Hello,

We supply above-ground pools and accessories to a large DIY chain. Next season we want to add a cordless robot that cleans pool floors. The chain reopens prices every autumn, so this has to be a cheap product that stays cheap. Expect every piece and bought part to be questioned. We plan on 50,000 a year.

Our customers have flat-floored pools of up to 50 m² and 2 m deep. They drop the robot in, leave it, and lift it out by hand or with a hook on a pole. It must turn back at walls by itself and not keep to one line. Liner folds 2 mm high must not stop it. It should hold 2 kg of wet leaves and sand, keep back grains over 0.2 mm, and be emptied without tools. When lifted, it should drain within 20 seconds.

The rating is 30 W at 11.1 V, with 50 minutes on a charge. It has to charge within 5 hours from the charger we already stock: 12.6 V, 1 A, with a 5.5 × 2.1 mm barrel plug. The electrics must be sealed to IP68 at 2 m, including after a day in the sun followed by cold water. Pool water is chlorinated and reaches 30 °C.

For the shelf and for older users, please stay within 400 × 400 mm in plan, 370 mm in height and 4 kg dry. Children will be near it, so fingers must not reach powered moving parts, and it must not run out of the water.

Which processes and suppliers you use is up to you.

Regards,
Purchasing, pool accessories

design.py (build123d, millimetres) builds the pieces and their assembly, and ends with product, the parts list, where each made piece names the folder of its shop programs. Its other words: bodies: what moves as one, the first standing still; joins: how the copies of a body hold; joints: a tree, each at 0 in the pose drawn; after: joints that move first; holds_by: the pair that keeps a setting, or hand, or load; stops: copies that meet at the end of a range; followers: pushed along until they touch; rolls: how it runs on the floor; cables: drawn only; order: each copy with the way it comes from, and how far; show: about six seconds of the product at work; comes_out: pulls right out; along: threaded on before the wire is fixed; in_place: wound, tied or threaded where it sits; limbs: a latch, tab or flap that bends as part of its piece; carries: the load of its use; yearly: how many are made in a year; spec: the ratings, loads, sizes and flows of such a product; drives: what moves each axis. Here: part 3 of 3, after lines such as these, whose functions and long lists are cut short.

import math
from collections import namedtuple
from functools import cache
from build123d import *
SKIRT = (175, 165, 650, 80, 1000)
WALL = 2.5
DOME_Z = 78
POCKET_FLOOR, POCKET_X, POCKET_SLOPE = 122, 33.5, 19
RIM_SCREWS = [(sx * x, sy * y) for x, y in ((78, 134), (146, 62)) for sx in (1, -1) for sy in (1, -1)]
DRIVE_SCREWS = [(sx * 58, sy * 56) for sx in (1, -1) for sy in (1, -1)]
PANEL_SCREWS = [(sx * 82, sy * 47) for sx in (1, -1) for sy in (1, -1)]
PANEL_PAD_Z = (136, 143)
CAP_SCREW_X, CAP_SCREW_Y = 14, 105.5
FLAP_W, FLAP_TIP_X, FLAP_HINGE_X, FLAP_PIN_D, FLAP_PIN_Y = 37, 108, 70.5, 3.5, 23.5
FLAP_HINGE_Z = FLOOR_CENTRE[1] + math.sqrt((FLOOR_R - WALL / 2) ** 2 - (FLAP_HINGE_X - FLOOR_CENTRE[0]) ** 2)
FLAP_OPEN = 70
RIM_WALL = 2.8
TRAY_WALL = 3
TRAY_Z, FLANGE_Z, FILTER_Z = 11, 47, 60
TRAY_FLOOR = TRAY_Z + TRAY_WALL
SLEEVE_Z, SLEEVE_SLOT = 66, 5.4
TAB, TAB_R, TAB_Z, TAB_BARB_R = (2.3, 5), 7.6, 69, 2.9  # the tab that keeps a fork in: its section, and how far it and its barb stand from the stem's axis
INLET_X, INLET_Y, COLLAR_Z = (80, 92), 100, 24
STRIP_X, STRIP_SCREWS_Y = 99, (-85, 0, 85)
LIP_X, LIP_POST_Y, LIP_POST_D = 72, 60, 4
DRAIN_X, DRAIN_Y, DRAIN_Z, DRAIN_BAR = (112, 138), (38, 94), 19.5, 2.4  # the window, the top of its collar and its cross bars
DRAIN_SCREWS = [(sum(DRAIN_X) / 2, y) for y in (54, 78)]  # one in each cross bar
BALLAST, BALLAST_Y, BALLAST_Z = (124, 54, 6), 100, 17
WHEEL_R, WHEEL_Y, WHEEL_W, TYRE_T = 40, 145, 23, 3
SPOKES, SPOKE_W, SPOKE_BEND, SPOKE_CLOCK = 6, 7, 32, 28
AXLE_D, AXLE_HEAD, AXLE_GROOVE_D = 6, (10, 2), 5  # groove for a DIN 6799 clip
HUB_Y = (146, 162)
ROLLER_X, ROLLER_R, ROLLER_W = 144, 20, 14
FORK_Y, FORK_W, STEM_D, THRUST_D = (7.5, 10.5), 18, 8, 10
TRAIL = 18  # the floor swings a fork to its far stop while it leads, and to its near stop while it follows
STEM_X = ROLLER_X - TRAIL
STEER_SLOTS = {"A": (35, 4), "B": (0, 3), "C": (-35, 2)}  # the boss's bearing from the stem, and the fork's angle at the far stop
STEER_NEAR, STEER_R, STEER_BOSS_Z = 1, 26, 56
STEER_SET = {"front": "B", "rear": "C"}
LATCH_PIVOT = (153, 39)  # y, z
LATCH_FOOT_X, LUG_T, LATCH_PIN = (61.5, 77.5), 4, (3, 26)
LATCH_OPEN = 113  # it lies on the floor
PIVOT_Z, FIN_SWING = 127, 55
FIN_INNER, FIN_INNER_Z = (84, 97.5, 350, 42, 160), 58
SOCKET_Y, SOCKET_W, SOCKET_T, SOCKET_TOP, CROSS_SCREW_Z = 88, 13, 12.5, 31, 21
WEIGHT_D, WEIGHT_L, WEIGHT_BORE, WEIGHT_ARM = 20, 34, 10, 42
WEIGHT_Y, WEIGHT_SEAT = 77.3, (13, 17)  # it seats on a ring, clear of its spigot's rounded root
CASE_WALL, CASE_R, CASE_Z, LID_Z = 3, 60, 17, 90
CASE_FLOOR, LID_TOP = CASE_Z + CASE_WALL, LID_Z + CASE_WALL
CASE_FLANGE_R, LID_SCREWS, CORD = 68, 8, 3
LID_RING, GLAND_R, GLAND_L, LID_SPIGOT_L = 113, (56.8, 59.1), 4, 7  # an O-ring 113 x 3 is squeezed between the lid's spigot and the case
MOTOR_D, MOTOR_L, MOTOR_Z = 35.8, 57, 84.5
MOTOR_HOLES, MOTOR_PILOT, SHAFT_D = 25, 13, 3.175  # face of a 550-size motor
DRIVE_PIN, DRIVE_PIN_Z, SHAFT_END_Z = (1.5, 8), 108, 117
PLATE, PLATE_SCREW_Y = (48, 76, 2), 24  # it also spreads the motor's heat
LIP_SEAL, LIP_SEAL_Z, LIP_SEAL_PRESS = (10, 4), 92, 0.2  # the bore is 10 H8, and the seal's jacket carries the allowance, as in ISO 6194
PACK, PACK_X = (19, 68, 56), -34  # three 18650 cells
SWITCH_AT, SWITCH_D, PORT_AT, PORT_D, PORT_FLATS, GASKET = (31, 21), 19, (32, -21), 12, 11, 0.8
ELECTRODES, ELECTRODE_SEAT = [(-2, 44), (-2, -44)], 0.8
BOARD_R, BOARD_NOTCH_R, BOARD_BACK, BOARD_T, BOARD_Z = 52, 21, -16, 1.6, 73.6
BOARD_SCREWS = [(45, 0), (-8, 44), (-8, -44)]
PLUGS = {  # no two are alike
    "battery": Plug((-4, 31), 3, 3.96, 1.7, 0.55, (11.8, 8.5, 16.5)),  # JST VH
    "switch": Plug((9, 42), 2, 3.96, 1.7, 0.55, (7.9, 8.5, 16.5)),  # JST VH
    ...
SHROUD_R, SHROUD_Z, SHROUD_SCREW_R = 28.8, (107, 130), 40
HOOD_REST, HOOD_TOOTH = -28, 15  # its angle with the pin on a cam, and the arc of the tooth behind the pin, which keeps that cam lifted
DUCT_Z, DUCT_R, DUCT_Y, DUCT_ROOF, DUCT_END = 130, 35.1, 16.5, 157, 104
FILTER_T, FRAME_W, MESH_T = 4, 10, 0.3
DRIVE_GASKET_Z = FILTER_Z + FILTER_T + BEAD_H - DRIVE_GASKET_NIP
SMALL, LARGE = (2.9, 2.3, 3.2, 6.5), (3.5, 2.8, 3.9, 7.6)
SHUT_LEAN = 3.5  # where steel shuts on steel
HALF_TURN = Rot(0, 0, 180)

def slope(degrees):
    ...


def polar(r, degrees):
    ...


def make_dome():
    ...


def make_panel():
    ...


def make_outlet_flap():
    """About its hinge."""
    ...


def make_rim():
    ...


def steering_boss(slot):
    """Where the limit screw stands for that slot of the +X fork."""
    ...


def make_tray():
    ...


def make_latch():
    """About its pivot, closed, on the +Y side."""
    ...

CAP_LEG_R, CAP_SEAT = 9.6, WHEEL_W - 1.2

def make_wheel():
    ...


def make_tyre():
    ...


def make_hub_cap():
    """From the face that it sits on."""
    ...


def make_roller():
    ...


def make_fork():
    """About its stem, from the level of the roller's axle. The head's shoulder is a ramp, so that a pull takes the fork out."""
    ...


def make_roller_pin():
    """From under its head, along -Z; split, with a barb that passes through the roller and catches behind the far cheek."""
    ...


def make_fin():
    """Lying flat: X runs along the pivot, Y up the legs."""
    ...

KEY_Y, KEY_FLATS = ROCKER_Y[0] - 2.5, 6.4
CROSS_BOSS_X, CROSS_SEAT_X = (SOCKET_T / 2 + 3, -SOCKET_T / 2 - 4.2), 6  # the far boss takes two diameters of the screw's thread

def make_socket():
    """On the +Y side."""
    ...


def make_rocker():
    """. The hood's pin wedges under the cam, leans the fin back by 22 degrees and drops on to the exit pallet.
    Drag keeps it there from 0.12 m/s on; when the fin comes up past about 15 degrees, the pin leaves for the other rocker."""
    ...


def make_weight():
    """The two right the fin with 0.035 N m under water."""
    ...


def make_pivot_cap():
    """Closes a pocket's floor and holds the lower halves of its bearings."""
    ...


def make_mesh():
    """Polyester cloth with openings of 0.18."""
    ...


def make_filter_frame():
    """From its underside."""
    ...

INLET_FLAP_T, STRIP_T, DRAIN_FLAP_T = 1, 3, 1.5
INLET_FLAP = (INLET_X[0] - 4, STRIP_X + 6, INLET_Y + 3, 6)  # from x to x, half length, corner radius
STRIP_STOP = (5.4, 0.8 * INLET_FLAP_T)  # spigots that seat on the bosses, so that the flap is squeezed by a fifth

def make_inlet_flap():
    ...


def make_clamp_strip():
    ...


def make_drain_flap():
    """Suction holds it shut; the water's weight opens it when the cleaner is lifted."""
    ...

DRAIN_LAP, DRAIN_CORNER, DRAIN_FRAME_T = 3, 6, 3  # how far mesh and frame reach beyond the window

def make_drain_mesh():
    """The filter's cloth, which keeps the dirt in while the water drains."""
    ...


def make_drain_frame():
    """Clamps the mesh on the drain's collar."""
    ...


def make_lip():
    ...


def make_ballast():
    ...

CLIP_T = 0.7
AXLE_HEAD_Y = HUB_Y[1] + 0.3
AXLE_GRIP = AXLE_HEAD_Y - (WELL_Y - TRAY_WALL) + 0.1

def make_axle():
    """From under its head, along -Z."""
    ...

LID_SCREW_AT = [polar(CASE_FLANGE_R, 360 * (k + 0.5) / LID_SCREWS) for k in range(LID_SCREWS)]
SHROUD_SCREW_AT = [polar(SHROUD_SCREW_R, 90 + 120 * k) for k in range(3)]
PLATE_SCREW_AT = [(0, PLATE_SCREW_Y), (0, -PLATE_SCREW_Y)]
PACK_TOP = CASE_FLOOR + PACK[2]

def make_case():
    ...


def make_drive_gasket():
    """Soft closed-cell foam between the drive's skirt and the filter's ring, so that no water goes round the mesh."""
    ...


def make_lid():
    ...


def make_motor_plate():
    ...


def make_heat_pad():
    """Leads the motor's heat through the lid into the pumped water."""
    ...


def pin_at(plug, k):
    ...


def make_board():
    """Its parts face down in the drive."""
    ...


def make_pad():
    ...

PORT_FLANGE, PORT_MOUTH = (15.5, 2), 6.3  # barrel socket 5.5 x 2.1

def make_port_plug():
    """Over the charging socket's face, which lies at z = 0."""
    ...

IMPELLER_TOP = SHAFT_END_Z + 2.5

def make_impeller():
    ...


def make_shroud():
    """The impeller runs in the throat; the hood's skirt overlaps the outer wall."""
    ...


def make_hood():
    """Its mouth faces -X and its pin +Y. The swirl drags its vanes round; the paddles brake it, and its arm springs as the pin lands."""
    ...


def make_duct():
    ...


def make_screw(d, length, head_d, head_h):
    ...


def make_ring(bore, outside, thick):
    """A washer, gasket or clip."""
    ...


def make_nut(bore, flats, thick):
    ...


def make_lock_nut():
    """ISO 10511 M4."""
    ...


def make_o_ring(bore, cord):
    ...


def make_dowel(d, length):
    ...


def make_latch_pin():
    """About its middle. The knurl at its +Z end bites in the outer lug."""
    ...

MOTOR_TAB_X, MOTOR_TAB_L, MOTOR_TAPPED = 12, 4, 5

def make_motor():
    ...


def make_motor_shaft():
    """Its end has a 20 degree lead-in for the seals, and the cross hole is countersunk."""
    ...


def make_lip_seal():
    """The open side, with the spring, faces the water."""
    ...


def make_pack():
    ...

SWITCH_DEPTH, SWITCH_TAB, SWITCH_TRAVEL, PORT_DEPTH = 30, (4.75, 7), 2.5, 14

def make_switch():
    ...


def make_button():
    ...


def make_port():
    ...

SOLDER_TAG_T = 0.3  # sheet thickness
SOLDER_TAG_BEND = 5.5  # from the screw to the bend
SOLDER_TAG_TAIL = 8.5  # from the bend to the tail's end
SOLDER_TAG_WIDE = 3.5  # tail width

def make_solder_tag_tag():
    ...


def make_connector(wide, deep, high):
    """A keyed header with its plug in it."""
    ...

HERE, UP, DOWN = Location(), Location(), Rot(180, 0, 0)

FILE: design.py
OUT, IN = Rot(-90, 0, 0), Rot(90, 0, 0)  # a piece's Z to +Y, or to -Y
ENDS = [HERE, HALF_TURN]  # +X and -X, or +Y and -Y
PIVOT = Pos(0, 0, PIVOT_Z)
WHEEL = Pos(0, WHEEL_Y, WHEEL_R) * OUT * Rot(0, 0, SPOKE_CLOCK)
FORK = Pos(STEM_X, 0, ROLLER_R) * Rot(0, 0, STEER_NEAR)
ROLLER = FORK * Pos(TRAIL, 0, 0)
FILTER = Pos(0, 0, FILTER_Z)
WEIGHT = Pos(0, WEIGHT_Y, PIVOT_Z - WEIGHT_ARM) * OUT
BOARD = Pos(0, 0, BOARD_Z) * DOWN
SWITCH = Pos(*SWITCH_AT, CASE_Z - GASKET) * DOWN
PORT = Pos(*PORT_AT, CASE_Z - GASKET) * DOWN
LATCH_PIN_X = sum(LATCH_FOOT_X) / 2
STRIP_Z = COLLAR_Z + STRIP_STOP[1]
WASHER = (5.3, 15, 1)  # ISO 7093 M5

if __name__ == "__main__":
    short, small, long = (make_screw(SMALL[0], length, 5.5, 2.4) for length in (9.5, 13, 16))
    stubby, large = (make_screw(LARGE[0], length, 6.6, 2.9) for length in (9.5, 16))
    connector = {name: BOARD * Pos(*plug.at, BOARD_T) * make_connector(*plug.body) for name, plug in PLUGS.items()}
    washer, knurled, seal, tag = make_ring(*WASHER), make_latch_pin(), make_lip_seal(), make_solder_tag_tag()
    assembly = Compound(children=[
        HERE * make_tray(),  # Tray-1
        *[end * Pos(0, BALLAST_Y, BALLAST_Z) * make_ballast() for end in ENDS],  # Ballast plate
        *[end * Pos(0, BALLAST_Y, BALLAST_Z + BALLAST[2]) * washer for end in ENDS],  # Ballast washer
        *[end * Pos(0, BALLAST_Y, BALLAST_Z + BALLAST[2] + WASHER[2]) * stubby for end in ENDS],  # Ballast screw
        *[end * Pos(0, 0, COLLAR_Z) * make_inlet_flap() for end in ENDS],  # Inlet flap
        *[end * Pos(STRIP_X, 0, STRIP_Z) * make_clamp_strip() for end in ENDS],  # Clamp strip
        *[end * Pos(STRIP_X, y, STRIP_Z + STRIP_T) * small for end in ENDS for y in STRIP_SCREWS_Y],  # Strip screw
        *[end * Pos(0, 0, TRAY_Z) * make_drain_flap() for end in ENDS],  # Drain flap
        *[end * Pos(0, 0, DRAIN_Z) * make_drain_mesh() for end in ENDS],  # Drain mesh
        *[end * Pos(0, 0, DRAIN_Z + MESH_T) * make_drain_frame() for end in ENDS],  # Drain frame
        *[end * Pos(*at, DRAIN_Z + MESH_T + DRAIN_FRAME_T) * short for end in ENDS for at in DRAIN_SCREWS],  # Drain screw
        *[end * Pos(LIP_X, 0, TRAY_Z) * make_lip() for end in ENDS],  # Rubber lip
        *[end * WHEEL * make_wheel() for end in ENDS],  # Wheel
        *[end * WHEEL * make_tyre() for end in ENDS],  # Tyre
        *[end * WHEEL * Pos(0, 0, CAP_SEAT) * make_hub_cap() for end in ENDS],  # Hub cap
        *[end * Pos(0, AXLE_HEAD_Y, WHEEL_R) * OUT * make_axle() for end in ENDS],  # Wheel axle
        *[end * Pos(0, AXLE_HEAD_Y - AXLE_GRIP - 0.02, WHEEL_R) * IN * make_ring(AXLE_GROOVE_D, 11, CLIP_T) for end in ENDS],  # Axle clip
        *[end * FORK * make_fork() for end in ENDS],  # Roller fork
        *[end * Pos(*steering_boss(slot), STEER_BOSS_Z) * small for end, slot in zip(ENDS, STEER_SET.values())],  # Limit screw
        *[end * ROLLER * OUT * make_roller() for end in ENDS],  # Roller
        *[end * ROLLER * Pos(0, FORK_Y[1] + 0.05, 0) * OUT * make_roller_pin() for end in ENDS],  # Roller pin
        *[end * Pos(0, *LATCH_PIVOT) * make_latch() for end in ENDS],  # Latch
        *[end * Pos(s * LATCH_PIN_X, *LATCH_PIVOT) * Rot(0, s * 90, 0) * knurled for end in ENDS for s in (1, -1)],  # Latch pin
        FILTER * make_filter_frame(),  # Filter frame-1
        FILTER * make_mesh(),  # Filter mesh-1
        HERE * make_rim(),  # Rim-1
        *[Pos(*at, DOME_Z - RIM_WALL) * DOWN * small for at in RIM_SCREWS],  # Rim screw
        HERE * make_dome(),  # Dome-1
        HERE * make_panel(),  # Top panel-1
        *[Pos(*at, PANEL_PAD_Z[0]) * DOWN * small for at in PANEL_SCREWS],  # Panel screw
        *[end * Pos(FLAP_HINGE_X, 0, FLAP_HINGE_Z) * make_outlet_flap() for end in ENDS],  # Outlet flap
        PIVOT * Plane.YZ.location * make_fin(),  # Fin-1
        *[end * PIVOT * make_socket() for end in ENDS],  # Fin socket
        *[end * PIVOT * Pos(CROSS_SEAT_X, SOCKET_Y, CROSS_SCREW_Z) * Rot(0, 90, 0) * long for end in ENDS],  # Fin screw
        *[end * PIVOT * make_rocker() for end in ENDS],  # Rocker
        *[end * PIVOT * Pos(0, KEY_Y - WALL, 0) * IN * large for end in ENDS],  # Rocker screw
        *[end * WEIGHT * make_weight() for end in ENDS],  # Counterweight
        *[end * WEIGHT * Pos(0, 0, WEIGHT_L) * washer for end in ENDS],  # Counterweight washer
        *[end * WEIGHT * Pos(0, 0, WEIGHT_L + WASHER[2]) * large for end in ENDS],  # Counterweight screw
        *[end * PIVOT * make_pivot_cap() for end in ENDS],  # Pivot cap
        *[end * Pos(x, CAP_SCREW_Y, POCKET_FLOOR - 2 * WALL) * DOWN * small for end in ENDS for x in (CAP_SCREW_X, -CAP_SCREW_X)],  # Pivot screw
        HERE * make_duct(),  # Twin duct-1
        Rot(0, 0, HOOD_REST) * make_hood(),  # Diverter hood-1
        HERE * make_shroud(),  # Pump shroud-1
        *[Pos(*at, SHROUD_Z[0] + WALL) * small for at in SHROUD_SCREW_AT],  # Shroud screw
        HERE * make_impeller(),  # Impeller-1
        Pos(0, 0, IMPELLER_TOP - 0.5) * make_screw(2, 6, 4, 1.6),  # Impeller screw-1
        HERE * make_lid(),  # Drive lid-1
        *[Pos(*at, DUCT_Z - WALL) * DOWN * large for at in DRIVE_SCREWS],  # Drive screw
        *[Pos(0, 0, LIP_SEAL_Z + k * LIP_SEAL[1]) * seal for k in range(2)],  # Shaft seal
        Pos(0, 0, MOTOR_Z) * make_motor(),  # Pump motor-1
        HERE * make_motor_shaft(),  # Motor shaft-1
        Pos(-DRIVE_PIN[1] / 2, 0, DRIVE_PIN_Z) * Rot(0, 90, 0) * make_dowel(*DRIVE_PIN),  # Drive pin-1
        Pos(0, 0, MOTOR_Z) * make_motor_plate(),  # Motor plate-1
        *[end * Pos(MOTOR_HOLES / 2, 0, MOTOR_Z + PLATE[2]) * make_screw(3, 6, 5.6, 2.4) for end in ENDS],  # Motor screw
        Pos(0, 0, MOTOR_Z + PLATE[2]) * make_heat_pad(),  # Heat pad-1
        *[Pos(*at, MOTOR_Z) * DOWN * short for at in PLATE_SCREW_AT],  # Plate screw
        BOARD * make_board(),  # Control board-1
        *[BOARD * Pos(*at, BOARD_T) * short for at in BOARD_SCREWS],  # Board screw
        connector["battery"],  # Battery connector-1
        connector["switch"],  # Power connector-1
        connector["motor"],  # Motor connector-1
        connector["charger"],  # Signal connector-1
        connector["electrodes"],  # Electrode connector-1
        HERE * make_case(),  # Drive case-1
        Pos(0, 0, DRIVE_GASKET_Z) * make_drive_gasket(),  # Drive gasket-1
        Pos(0, 0, LID_Z - GLAND_L / 2) * make_o_ring(LID_RING, CORD),  # Lid O-ring-1
        *[Pos(*at, LID_TOP) * small for at in LID_SCREW_AT],  # Lid screw
        Pos(PACK_X, 0, CASE_FLOOR) * make_pack(),  # Battery pack-1
        Pos(PACK_X, 0, PACK_TOP) * make_pad(),  # Battery pad-1
        SWITCH * make_switch(),  # Power switch-1
        SWITCH * make_button(),  # Switch button-1
        SWITCH * DOWN * make_ring(SWITCH_D, 22, GASKET / 0.8),  # Switch gasket-1
        Pos(*SWITCH_AT, CASE_FLOOR) * make_nut(SWITCH_D, 22, 3),  # Switch nut-1
        PORT * make_port(),  # Charging socket-1
        PORT * DOWN * make_ring(PORT_D, PORT_FLANGE[0], GASKET / 0.8),  # Socket gasket-1
        Pos(*PORT_AT, CASE_FLOOR) * make_nut(PORT_D, 14, 4.3),  # Socket nut-1
        PORT * Pos(0, 0, PORT_FLANGE[1]) * make_port_plug(),  # Port plug-1
        *[Pos(*at, CASE_Z) * DOWN * make_screw(4, 12, 8, 3.1) for at in ELECTRODES],  # Water electrode
        *[Pos(*at, CASE_Z + ELECTRODE_SEAT / 2) * make_o_ring(4, 1) for at in ELECTRODES],  # Electrode O-ring
        *[Pos(*at, CASE_FLOOR) * tag for at in ELECTRODES],  # Solder tag
        *[Pos(*at, CASE_FLOOR + SOLDER_TAG_T) * make_lock_nut() for at in ELECTRODES],  # Electrode nut
    ])


# ======== The product
X, Y, Z, MINUS_X, MINUS_Y, MINUS_Z = [1, 0, 0], [0, 1, 0], [0, 0, 1], [-1, 0, 0], [0, -1, 0], [0, 0, -1]
SIDES = [(1, "left", 1, Y), (2, "right", -1, MINUS_Y)]  # copy, name, sign of y, outward
NOSES = [(1, "front", 1, X), (2, "rear", -1, MINUS_X)]
STEER = {end: STEER_SLOTS[slot][1] - STEER_NEAR for end, slot in STEER_SET.items()}  # from the near stop to the far one
CONNECTORS = [f"{name} connector-1" for name in ("Battery", "Power", "Motor", "Signal", "Electrode")]
BLACK, BLUE = "#1d1e21 plastic", "#10409a plastic"
MOTOR = "brushed DC motor 550, 12 V 30 W, 3500 rpm at 55 mNm, ball bearings, 100 C thermal protector, long stainless shaft with countersunk cross hole and chamfered, tapped end"
BUTTON = "panel push button 19 mm, latching, flush, 5 A, sealed to IP68"
SOCKET = "DC barrel socket, panel 5.5 x 2.1, M12, 24 V 2 A, potted to IP68"


def copies(name, count):
    return [f"{name}-{k + 1}" for k in range(count)]


def made(folder, material, finish):
    return {"folder": folder, "material": material, "finish": finish}


def stainless(name):
    return {"bought": name, "material": "stainless steel 316", "finish": "stainless steel"}


def thread(male, d, pitch, start, end):
    return {"male": male, "d": d, "pitch": pitch, "from": start, "to": end}


def put(names, way, travel=40):
    return {"put": [names] if isinstance(names, str) else names, "from": way, "travel": travel}


def back(way):
    return [-v for v in way]


def lead(d, colour, name, pin, way, terminal, heading):
    """A wire from one pin of a connector, which hangs under the board, along the way to its terminal. A plug's wires run one over the other."""
    plug = PLUGS[name]
    start = (pin_at(plug, pin)[0], -plug.at[1], BOARD_Z - BOARD_T - plug.body[2])
    points = [Vector(start), *(Vector(at) + (0, 0, (2 * pin - 1) * 0.7 * d) for at in way), Vector(terminal)]
    headings = [MINUS_Z, *((at - before).normalized() + (after - at).normalized() for before, at, after in zip(points, points[1:], points[2:])), heading]
    return {"d": d, "finish": f"{colour} plastic", "through": [["top", list(at), list(toward_next)] for at, toward_next in zip(points, headings)]}


POLES = ((0, -1, "red"), (1, 1, "black"))  # pin, side, colour
TAG_EYE_X, TAG_Z = SOLDER_TAG_BEND + SOLDER_TAG_TAIL - SOLDER_TAG_WIDE / 2, CASE_FLOOR + SOLDER_TAG_T
TAB_ROOT = FLANGE_Z + TRAY_WALL + 0.5
TAB_ROOT_X = STEM_X + TAB_R + TAB[0] / 2 + (SLEEVE_Z - TAB_ROOT) * slope(SHUT_LEAN)
TAB_X = (STEM_X + TAB_BARB_R - 0.2, TAB_ROOT_X + TAB[0] / 2 + 0.5)
LEG_ROOT = LATCH_PIVOT[1] + 6
PACK_FACE, TAB_Z0 = PACK_X + PACK[0] / 2, MOTOR_Z - MOTOR_L - MOTOR_TAB_L / 2
SWITCH_TOP, PORT_TOP = CASE_Z - GASKET + SWITCH_DEPTH + SWITCH_TAB[1], CASE_Z - GASKET + PORT_DEPTH + 4.5

product = {
    "name": "Cordless pool floor cleaner",
    "yearly": 50000,
    "pieces": {
        "Tray": made("tray", "ASA", BLACK),
        "Ballast plate": made("ballast_plate", "stainless steel 316", "stainless steel"),
        "Inlet flap": made("inlet_flap", "silicone", "black rubber"),
        "Clamp strip": made("clamp_strip", "ABS", BLACK),
        "Drain flap": made("drain_flap", "silicone", "black rubber"),
        "Drain mesh": made("drain_mesh", "fabric", "#e8ecee plastic"),
        "Drain frame": made("drain_frame", "ABS", BLACK),
        "Rubber lip": made("rubber_lip", "TPE", "black rubber"),
        "Wheel": made("wheel", "ASA", BLACK),
        "Tyre": made("tyre", "TPE", "#596163 plastic"),
        "Hub cap": made("hub_cap", "ASA", BLUE),
        "Wheel axle": made("wheel_axle", "stainless steel 316", "stainless steel"),
        "Roller fork": made("roller_fork", "acetal (POM)", BLACK),
        "Roller": made("roller", "PP", BLACK),
        "Roller pin": made("roller_pin", "acetal (POM)", BLACK),
        "Latch": made("latch", "ASA", BLACK),
        "Filter frame": made("filter_frame", "PP", BLACK),
        "Filter mesh": made("filter_mesh", "fabric", "#e8ecee plastic"),
        "Rim": made("rim", "ASA", "#23252c plastic"),
        "Dome": made("dome", "ASA", "#eceef6 plastic"),
        "Top panel": made("top_panel", "ASA", "#b4b9bd plastic"),
        "Outlet flap": made("outlet_flap", "ASA", BLUE),
        "Fin": made("fin", "PC", "#0b5f8a plastic"),  # a translucent blue
        "Fin socket": made("fin_socket", "acetal (POM)", BLACK),
        "Rocker": made("rocker", "acetal (POM)", "white plastic"),
        "Counterweight": made("counterweight", "stainless steel 316", "stainless steel"),
        "Pivot cap": made("pivot_cap", "ASA", "#eceef6 plastic"),
        "Twin duct": made("twin_duct", "ABS", "#b4b9bd plastic"),
        "Diverter hood": made("diverter_hood", "acetal (POM)", "white plastic"),
        "Pump shroud": made("pump_shroud", "ABS", "#6c7278 plastic"),
        "Impeller": made("impeller", "PP-GF30", BLACK),
        "Drive lid": made("drive_lid", "PC-ABS", "#44484e plastic"),
        "Drive case": made("drive_case", "PC-ABS", "#44484e plastic"),
        "Drive gasket": made("drive_gasket", "foam", "black rubber"),
        "Motor plate": made("motor_plate", "aluminium 5052-H32", "aluminium"),
        "Heat pad": made("heat_pad", "silicone", "#7d8a99 plastic"),  # a soft grade, filled to conduct 3 W/m K
        "Control board": made("control_board", "FR4", "green plastic"),
        "Battery pad": made("battery_pad", "foam", "black rubber"),
        "Port plug": made("port_plug", "silicone", "black rubber"),
        "Pump motor": {"bought": MOTOR, "material": "steel", "finish": "zinc steel", "grams": 225, "threads": [thread(False, 3, 0.5, [s * MOTOR_HOLES / 2, 0, 0], [s * MOTOR_HOLES / 2, 0, -MOTOR_TAPPED]) for s in (1, -1)]},
        "Motor shaft": {**stainless(MOTOR), "grams": 5.5, "threads": [thread(False, 2, 0.4, [0, 0, SHAFT_END_Z], [0, 0, SHAFT_END_Z - 6])]},
        "Shaft seal": {"bought": "rotary shaft seal 3.175 x 10 x 4, NBR, stainless spring, greased", "material": "rubber NBR", "finish": "black rubber", "grams": 0.6},
        "Lid O-ring": {"bought": f"ORING {LID_RING}x{CORD}", "material": "rubber NBR"},
        "Battery pack": {"bought": "lithium-ion battery pack 3S 18650, 11.1 V 2600 mAh, with protection board and thermistor", "material": "plastic", "finish": "#2a6fd0 plastic", "grams": 155},
        **{f"{name} connector": {"bought": kind, "material": "PA6", "finish": f"{colour} plastic", "grams": grams} for name, kind, colour, grams in (
            ("Battery", "JST VH header and plug, 3 pins, 10 A", "white", 1.7), ("Power", "JST VH header and plug, 2 pins, 10 A", "white", 1.2),
            ("Motor", "XT30 header and plug, 2 pins, 15 A", "yellow", 1.9), ("Signal", "JST XH header and plug, 2 pins, 3 A", "white", 0.5),
            ("Electrode", "JST PH header and plug, 2 pins, 2 A", "white", 0.3))},
        "Power switch": {**stainless(BUTTON), "grams": 21.6, "threads": [thread(True, SWITCH_D, 1, [0, 0, 0], [0, 0, -16])]},
        "Switch button": {**stainless(BUTTON), "grams": 3.6},
        "Switch gasket": {"bought": "sealing washer 19 x 22 x 1, EPDM", "material": "rubber EPDM", "finish": "black rubber", "grams": 0.1},
        "Switch nut": {"bought": BUTTON, "material": "brass", "finish": "nickel", "grams": 4.2, "threads": [thread(False, SWITCH_D, 1, [0, 0, 0], [0, 0, 3])]},
        "Charging socket": {"bought": SOCKET, "material": "PA6-GF30", "finish": "black plastic", "grams": 2.4, "threads": [thread(True, PORT_D, 1, [0, 0, 0], [0, 0, -PORT_DEPTH])]},
        "Socket gasket": {"bought": "sealing washer 12 x 15.5 x 1, EPDM", "material": "rubber EPDM", "finish": "black rubber", "grams": 0.1},
        "Socket nut": {"bought": SOCKET, "material": "brass", "finish": "nickel", "grams": 2.1, "threads": [thread(False, PORT_D, 1, [0, 0, 0], [0, 0, 4.3])]},
        "Water electrode": stainless("ISO7045 M4x12"),
        "Electrode O-ring": {"bought": "ORING 4x1", "material": "rubber NBR"},
        "Solder tag": {"bought": "solder tag M4, straight", "material": "brass, tinned", "finish": "tinned", "grams": 0.147},
        "Electrode nut": stainless("ISO10511 M4"),
        "Axle clip": stainless("DIN6799 5"),
        "Latch pin": {**stainless("hinge pin 3 x 26, knurled at one end"), "grams": 1.5},
        "Drive pin": stainless("ISO2338 1.5x8"),
        "Motor screw": stainless("ISO7045 M3x6"),
        "Impeller screw": stainless("ISO7045 M2x6"),
        **{f"{name} washer": {**stainless("large washer ISO7093 M5, 15 x 1"), "grams": 1.2} for name in ("Ballast", "Counterweight")},
        **{f"{name} screw": stainless(f"TAPPING {size}") for size, names in {
            "2.9x9.5": ["Plate", "Board", "Drain"], "2.9x13": ["Strip", "Limit", "Rim", "Panel", "Pivot", "Shroud", "Lid"], "2.9x16": ["Fin"],
            "3.5x9.5": ["Ballast"], "3.5x16": ["Rocker", "Counterweight", "Drive"]}.items() for name in names},
    },
    "bodies": {
        "chassis": ["Tray-1"],
        "filter": ["Filter frame-1", "Filter mesh-1"],
        "top": [c for name, count in {
            "Rim": 1, "Rim screw": 8, "Dome": 1, "Top panel": 1, "Panel screw": 4, "Pivot cap": 2, "Pivot screw": 4, "Twin duct": 1, "Pump shroud": 1, "Shroud screw": 3,
            "Drive lid": 1, "Drive screw": 4, "Shaft seal": 2, "Pump motor": 1, "Motor plate": 1, "Heat pad": 1, "Motor screw": 2, "Plate screw": 2, "Control board": 1, "Board screw": 3,
            "Drive case": 1, "Drive gasket": 1, "Lid O-ring": 1, "Lid screw": LID_SCREWS, "Battery pack": 1, "Battery pad": 1, "Power switch": 1,
            "Switch gasket": 1, "Switch nut": 1, "Charging socket": 1, "Socket gasket": 1, "Socket nut": 1, "Port plug": 1, "Water electrode": 2, "Electrode O-ring": 2,
            "Solder tag": 2, "Electrode nut": 2}.items() for c in copies(name, count)] + CONNECTORS,
        "button": ["Switch button-1"],
        "impeller": ["Impeller-1", "Motor shaft-1", "Drive pin-1", "Impeller screw-1"],
        "diverter": ["Diverter hood-1"],
        "fin": ["Fin-1", *(c for name in ("Fin socket", "Fin screw", "Rocker", "Rocker screw", "Counterweight", "Counterweight washer", "Counterweight screw") for c in copies(name, 2))],
        **{f"{side} wheel": [f"Wheel-{k}", f"Tyre-{k}", f"Hub cap-{k}"] for k, side, *_ in SIDES},
        **{f"{side} latch": [f"Latch-{k}"] for k, side, *_ in SIDES},
        **{f"{end} fork": [f"Roller fork-{k}", f"Roller pin-{k}"] for k, end, *_ in NOSES},
        **{f"{end} roller": [f"Roller-{k}"] for k, end, *_ in NOSES},
        **{f"{end} outlet": [f"Outlet flap-{k}"] for k, end, *_ in NOSES},
    },
    "joins": [
        *([f"{a}-{k}", f"{b}-{k}", how] for k in (1, 2) for a, b, how in (("Tyre", "Wheel", "overmould"), ("Hub cap", "Wheel", "snap"), ("Roller pin", "Roller fork", "snap"))),
        *([c, "Tray-1", "snap"] for c in copies("Drain flap", 2) + copies("Rubber lip", 2)),  # soft studs, pulled through
        *([c, "Tray-1", "press"] for c in copies("Latch pin", 4)),
        *([c, "Drive lid-1", "press"] for c in copies("Shaft seal", 2)),
        *([c, "Control board-1", "solder"] for c in CONNECTORS),  # only the headers; the plugs latch in them
        ["Filter frame-1", "Filter mesh-1", "overmould"],
        ["Lid O-ring-1", "Drive lid-1", "press"],  # stretched over the spigot
        ["Drive gasket-1", "Drive case-1", "press"],  # stretched over the cup
        ["Port plug-1", "Charging socket-1", "press"],
        ["Battery pad-1", "Battery pack-1", "glue"],
        *([c, "Pump motor-1", "glue"] for c in copies("Motor screw", 2)),  # thread locker
        ["Impeller screw-1", "Motor shaft-1", "glue"],  # a weak thread locker, which a screwdriver undoes
    ],
    "joints": [
        *({"name": f"{side} wheel", "type": "hinge", "on": "chassis", "moves": f"{side} wheel", "at": [0, s * sum(HUB_Y) / 2, WHEEL_R], "axis": Y} for k, side, s, _ in SIDES),
        # each fork has the swing of the slot that its limit screw stands in
        *({"name": f"{end} swivel", "type": "hinge", "on": "chassis", "moves": f"{end} fork", "at": [s * STEM_X, 0, FLANGE_Z + 8], "axis": Z, "range": [0, STEER[end]]} for k, end, s, _ in NOSES),
        *({"name": f"{end} roller", "type": "hinge", "on": f"{end} fork", "moves": f"{end} roller", "at": list((ENDS[k - 1] * ROLLER).position), "axis": [*polar(1, 90 + STEER_NEAR), 0]} for k, end, *_ in NOSES),
        *({"name": f"{side} latch", "type": "hinge", "on": "chassis", "moves": f"{side} latch", "at": [0, s * LATCH_PIVOT[0], LATCH_PIVOT[1]], "axis": [-s, 0, 0], "range": [0, LATCH_OPEN], "holds_by": [f"{side} legs", "Rim-1"]} for k, side, s, _ in SIDES),
        # top and filter are lifted off freely, not on a guide
        {"name": "top", "type": "slide", "on": "chassis", "moves": "top", "at": [0, 0, DOME_Z], "axis": Z, "range": [0, 150], "comes_out": True, "holds_by": "hand", "after": {"left latch": 90, "right latch": 90}},
        {"name": "filter", "type": "slide", "on": "chassis", "moves": "filter", "at": [0, 0, FILTER_Z], "axis": Z, "range": [0, 60], "comes_out": True, "holds_by": "hand", "after": {"left latch": 90, "right latch": 90, "top": 150}},
        {"name": "impeller", "type": "hinge", "on": "top", "moves": "impeller", "at": [0, 0, MOTOR_Z], "axis": Z},
        {"name": "diverter", "type": "hinge", "on": "top", "moves": "diverter", "at": [0, 0, PIVOT_Z], "axis": Z},
        {"name": "fin", "type": "hinge", "on": "top", "moves": "fin", "at": [0, 0, PIVOT_Z], "axis": Y, "range": [-FIN_SWING, FIN_SWING], "holds_by": "load"},  # drag leans it, the counterweights right it
        *({"name": f"{end} outlet", "type": "hinge", "on": "top", "moves": f"{end} outlet", "at": [s * FLAP_HINGE_X, 0, FLAP_HINGE_Z], "axis": [0, -s, 0], "range": [0, FLAP_OPEN], "holds_by": "load"} for k, end, s, _ in NOSES),
        {"name": "button", "type": "slide", "on": "top", "moves": "button", "at": [*SWITCH_AT, CASE_Z], "axis": Z, "range": [0, SWITCH_TRAVEL]},
    ],
    "stops": [
        *({"joint": f"{end} swivel", "at": at, "between": [f"Roller fork-{k}", f"Limit screw-{k}"]} for k, end, *_ in NOSES for at in (0, STEER[end])),
        *({"joint": f"{end} outlet", "at": at, "between": [f"Outlet flap-{k}", other]} for k, end, *_ in NOSES for at, other in ((0, "Twin duct-1"), (FLAP_OPEN, "Top panel-1"))),
        *({"joint": "fin", "at": at, "between": ["Fin-1", "Dome-1"]} for at in (-FIN_SWING, FIN_SWING)),
    ],
    # What bends: the inlet flaps, the tabs that keep the forks in, and the latches' legs as their ears snap over the bumper.
    "limbs": [
        *({"name": f"{end} inlet", "of": f"Inlet flap-{k}", "box": [[INLET_FLAP[0] - 1, -INLET_FLAP[2] - 1, -1], [INLET_X[1], INLET_FLAP[2] + 1, INLET_FLAP_T + 1]],
           "at": [s * INLET_X[1], 0, STRIP_Z], "axis": [0, s, 0], "range": [0, 50]} for k, end, s, _ in NOSES),
        *({"name": f"{end} tab", "of": "Tray-1", "box": [[min(s * TAB_X[0], s * TAB_X[1]), -TAB[1] / 2 - 0.05, TAB_ROOT], [max(s * TAB_X[0], s * TAB_X[1]), TAB[1] / 2 + 0.05, TAB_Z + 1]],
           "at": [s * TAB_ROOT_X, 0, TAB_ROOT], "axis": [0, s, 0], "range": [0, 3.5]} for k, end, s, _ in NOSES),
        *({"name": f"{side} legs", "of": f"Latch-{k}", "box": [[-80, -2, LEG_ROOT - LATCH_PIVOT[1]], [80, 20, 70]],
           "at": [0, s * SKIRT[1], LEG_ROOT], "axis": [-s, 0, 0], "range": [0, 6.5]} for k, side, s, _ in SIDES),
    ],
    "followers": [
        *({"joint": f"{side} legs", "between": [f"{side} legs", "Rim-1"], "toward": -1} for k, side, *_ in SIDES),
        {"joint": "diverter", "between": ["Diverter hood-1", "Rocker-1", "Rocker-2"], "toward": 1, "runs_on": 180},  # swirl drives its one tooth from rocker to rocker
    ],
    # No wheel is driven: the jet pushes it, with about 3 N from 1.5 l/s.
    "rolls": {"along": X, "wheels": [*([f"{side} wheel", f"Tyre-{k}"] for k, side, *_ in SIDES), *([f"{end} roller", f"Roller-{k}"] for k, end, *_ in NOSES)]},
    "carries": [{"on": ["Tray-1"], "newtons": 20}],  # dirt
    # The impeller asks 0.05 N m at 3500 rpm. The board limits the motor to 5 A, which sets the peak, and cuts it off after 2 s over 3.5 A.
    # It also pauses the pump for 3 s each minute, so that the fin stands up and the cleaner reverses even where it meets no wall.
    "drives": [{"joint": "impeller", "by": ["Pump motor-1", "Motor shaft-1"], "rated": 0.055, "peak": 0.11, "speed": 21000, "brake": False}],

    # Supply: the pack gives 11.1 V (12.6 V full), 2.7 A, through J1, the 5 A fuse and the push button on J2, which cuts every load.
    # Motor: 2.7 A on J3, switched by Q1, with a flywheel diode and a shunt that U3 reads. Logic: 5 V, 50 mA from U1, for U2, U3 and the buzzer, from pack or charger.
    # Charger: 12.6 V, 1 A on J4, through a 1.5 A fuse, Q3 and a diode that keeps the socket dead. U2 turns Q3 on only with the cells
    # between 0 and 45 C and under 13.2 V at the socket, and stops the pump over 60 C. Pack thermistor: pin 3 of J1. Water electrodes: J5.
    # Leads to the case have loops, so that lid, motor and board lift clear of it before they are unplugged.
    "cables": [
        *(lead(2, colour, "battery", pin, [(-1, -38, 40), (9, -47, 36), (22, -41, 31), (16, -29, 29), (-2, -29, 32)], (PACK_FACE, -29, 41 + 3 * pin), MINUS_X) for pin, colour in enumerate(("red", "black", "white"))),
        *(lead(2, "red", "switch", pin, [(18, -46, 44), (38, -35, 38), (48, -17, 30), (38, -6, 27), (SWITCH_AT[0] - 2 + s, -3, 41)], (SWITCH_AT[0] + s * SWITCH_TAB[0], SWITCH_AT[1] - 1.4, SWITCH_TOP - 2), Y) for pin, s, _ in POLES),
        lead(2, "red", "motor", 0, [(13, -24, 42), (-4, -21, 28)], (-MOTOR_TAB_X, -1.8, TAB_Z0), Y),
        lead(2, "black", "motor", 1, [(21, -25, 41), (15, -16, 25)], (MOTOR_TAB_X, -1.8, TAB_Z0), Y),
        *(lead(1.5, colour, "charger", pin, [(29, 40, 47), (47, 22, 39), (52, -1, 43), (48, -17, 55), (36, -21, 54)], (PORT_AT[0] - 3 * s, PORT_AT[1], PORT_TOP), MINUS_Z) for pin, s, colour in POLES),
        lead(1.2, "yellow", "electrodes", 0, [(18, 47, 43), (42, 29, 30), (44, 9, 26), (27, 5, 26), (17, 20, 29), (12, 37, 31)], (TAG_EYE_X + ELECTRODES[0][0], ELECTRODES[0][1], TAG_Z), MINUS_Z),
        lead(1.2, "yellow", "electrodes", 1, [(21, 47, 45), (44, 29, 34), (53, 4, 31), (49, -18, 22), (37, -37, 23), (19, -49, 27)], (TAG_EYE_X + ELECTRODES[1][0], ELECTRODES[1][1], TAG_Z), MINUS_Z),
    ],
    "order": [
        {"put": ["Tray-1"]},
        *(put(copies(name, count), Z, 70) for name, count in (("Ballast plate", 2), ("Ballast washer", 2), ("Ballast screw", 2), ("Inlet flap", 2), ("Clamp strip", 2), ("Strip screw", 6),
                                                             ("Drain mesh", 2), ("Drain frame", 2), ("Drain screw", 4))),
        put(copies("Drain flap", 2) + copies("Rubber lip", 2), MINUS_Z, 20),
        *(step for k, side, s, out in SIDES for step in (
            {"group": f"{side} wheel", "steps": [{"put": [f"Wheel-{k}"]}, {"put": [f"Tyre-{k}"], "in_place": "poured"}]},  # injected over the wheel in a second mould
            put(f"@{side} wheel", out), put(f"Wheel axle-{k}", out), put(f"Axle clip-{k}", Z, 60), put(f"Hub cap-{k}", out))),
        *(step for k, end, s, _ in NOSES for step in (
            {"group": f"{end} roller", "steps": [{"put": [f"Roller fork-{k}"]}, put(f"Roller-{k}", MINUS_Z), put(f"Roller pin-{k}", [*polar(s, 90 + STEER_NEAR), 0])]},
            put(f"@{end} roller", MINUS_Z, 70), put(f"Limit screw-{k}", Z))),
        {"group": "filter", "steps": [{"put": ["Filter mesh-1"]}, put("Filter frame-1", Z, 20)]},  # the frame is injected on to the mesh
        put("@filter", Z),
        {"group": "top", "steps": [
            {"put": ["Dome-1"]},
            *(step for k, side, s, out in SIDES for step in (
                {"group": f"{side} pivot", "steps": [{"put": [f"Fin socket-{k}"]}, put(f"Rocker-{k}", back(out)), put(f"Rocker screw-{k}", back(out))]},
                put(f"@{side} pivot", MINUS_Z, 100),
                {"put": [f"Pivot cap-{k}"], "path": [[0, 0, -10], [26, 0, 0], [0, 0, -60]]},
                put([f"Pivot screw-{2 * k - 1}", f"Pivot screw-{2 * k}"], MINUS_Z, 60),
                put(f"Counterweight-{k}", out, 80), put(f"Counterweight washer-{k}", out, 50), put(f"Counterweight screw-{k}", out, 50))),
            {"group": "drive", "steps": [
                {"put": ["Drive case-1"]},
                put(["Switch gasket-1", "Socket gasket-1", *copies("Electrode O-ring", 2)], MINUS_Z, 20),
                put(["Power switch-1", "Switch button-1"], MINUS_Z, 50), put("Switch nut-1", Z, 80),
                put("Charging socket-1", MINUS_Z), put("Socket nut-1", Z, 80), put("Port plug-1", MINUS_Z, 20),
                put(copies("Water electrode", 2), MINUS_Z, 20), put(copies("Solder tag", 2), Z, 80), put(copies("Electrode nut", 2), Z, 80),
                put("Battery pack-1", Z, 80), put("Battery pad-1", Z),
                {"group": "lid", "steps": [
                    {"put": ["Drive lid-1"]},
                    put("Shaft seal-1", Z, 50), put("Shaft seal-2", Z, 50), put("Lid O-ring-1", MINUS_Z, 30),
                    {"group": "motor", "steps": [{"put": ["Pump motor-1", "Motor shaft-1"]}, put("Motor plate-1", Z), put(copies("Motor screw", 2), Z), put("Heat pad-1", Z)]},
                    put("@motor", MINUS_Z, 60), put(copies("Plate screw", 2), MINUS_Z, 70),  # a thin, greased sleeve covers the shaft's cross hole as it passes the seals
                    {"group": "board", "steps": [{"put": ["Control board-1"]}, put(CONNECTORS, MINUS_Z, 20)]},
                    put("@board", MINUS_Z, 60), put(copies("Board screw", 3), MINUS_Z, 60)]},
                put("@lid", Z, 80), put(copies("Lid screw", LID_SCREWS), Z, 60),  # the leads are plugged in before the lid goes down
                put("Drive pin-1", X, 12), put("Impeller-1", Z), put("Impeller screw-1", Z), put("Pump shroud-1", Z), put(copies("Shroud screw", 3), Z, 50),
                put("Diverter hood-1", Z, 20), put("Twin duct-1", Z, 50), put("Drive gasket-1", MINUS_Z, 70)]},
            put("@drive", MINUS_Z, 110), put(copies("Drive screw", 4), MINUS_Z, 130),
            {"group": "panel", "steps": [{"put": ["Top panel-1"]}, *(put(f"Outlet flap-{k}", [-0.68 * s, 0, -0.73]) for k, end, s, _ in NOSES)]},
            put("@panel", Z, 60), put(copies("Panel screw", 4), MINUS_Z, 130),
            put("Rim-1", MINUS_Z, 100), put(copies("Rim screw", 8), MINUS_Z, 80)]},
        put("@top", Z, 100),
        *(put(f"Latch-{k}", out) for k, side, s, out in SIDES),
        put(["Latch pin-1", "Latch pin-4"], X, 120), put(["Latch pin-2", "Latch pin-3"], MINUS_X, 120),
        put("Fin-1", Z, 50), put("Fin screw-1", X, 20), put("Fin screw-2", MINUS_X, 20),
    ],
    "show": [
        {"move": {"button": SWITCH_TRAVEL, "impeller": 720, "rear outlet": 60, "front inlet": 35, "rear inlet": 35}, "seconds": 0.8},
        {"move": {"impeller": 2880, "fin": -40, "front swivel": STEER["front"], "roll": 260}, "seconds": 1.6},
        {"move": {"impeller": 3960, "fin": 0}, "seconds": 0.8},
        {"move": {"impeller": 5040, "rear outlet": 0, "front outlet": 60, "front swivel": 0, "rear swivel": STEER["rear"]}, "seconds": 0.8},
        {"move": {"impeller": 7200, "fin": 40, "roll": 0}, "seconds": 1.6},
        {"move": {"impeller": 7920, "fin": 0, "front outlet": 0}, "seconds": 0.6},
    ],
    "spec": {
        "size": [350, 340, None],
        "grams": 3600,
        "volts": 11.1, "watts": 30, "ip": 68, "run_hours": 0.83,  # only the drive is sealed; the rest floods
        "loads": [
            {"on": "Fin-1", "newtons": 70, "way": Z, "at": [0, 0, PIVOT_Z + FIN_INNER_Z + FIN_INNER[1]]},
            {"in": "Drive case-1", "bar": 0.32},  # 2 m of water and the air cooling after a day in the sun, which press from outside
        ],
        "flows": [  # one flow, listed up to the mesh and on from it
            {"of": "water", "bar": 0.04, "in": [sum(INLET_X) / 2, 0, TRAY_FLOOR], "out": [sum(INLET_X) / 2, 40, FILTER_Z - 5], "open": {"front inlet": 50}, "bore": 8},
            {"of": "water", "bar": 0.04, "in": [sum(INLET_X) / 2, 40, FILTER_Z + 10], "out": [-FLAP_TIP_X + 12, 0, FLAP_HINGE_Z - 10], "open": {"rear outlet": 60}, "bore": 8},
        ],
    },
}
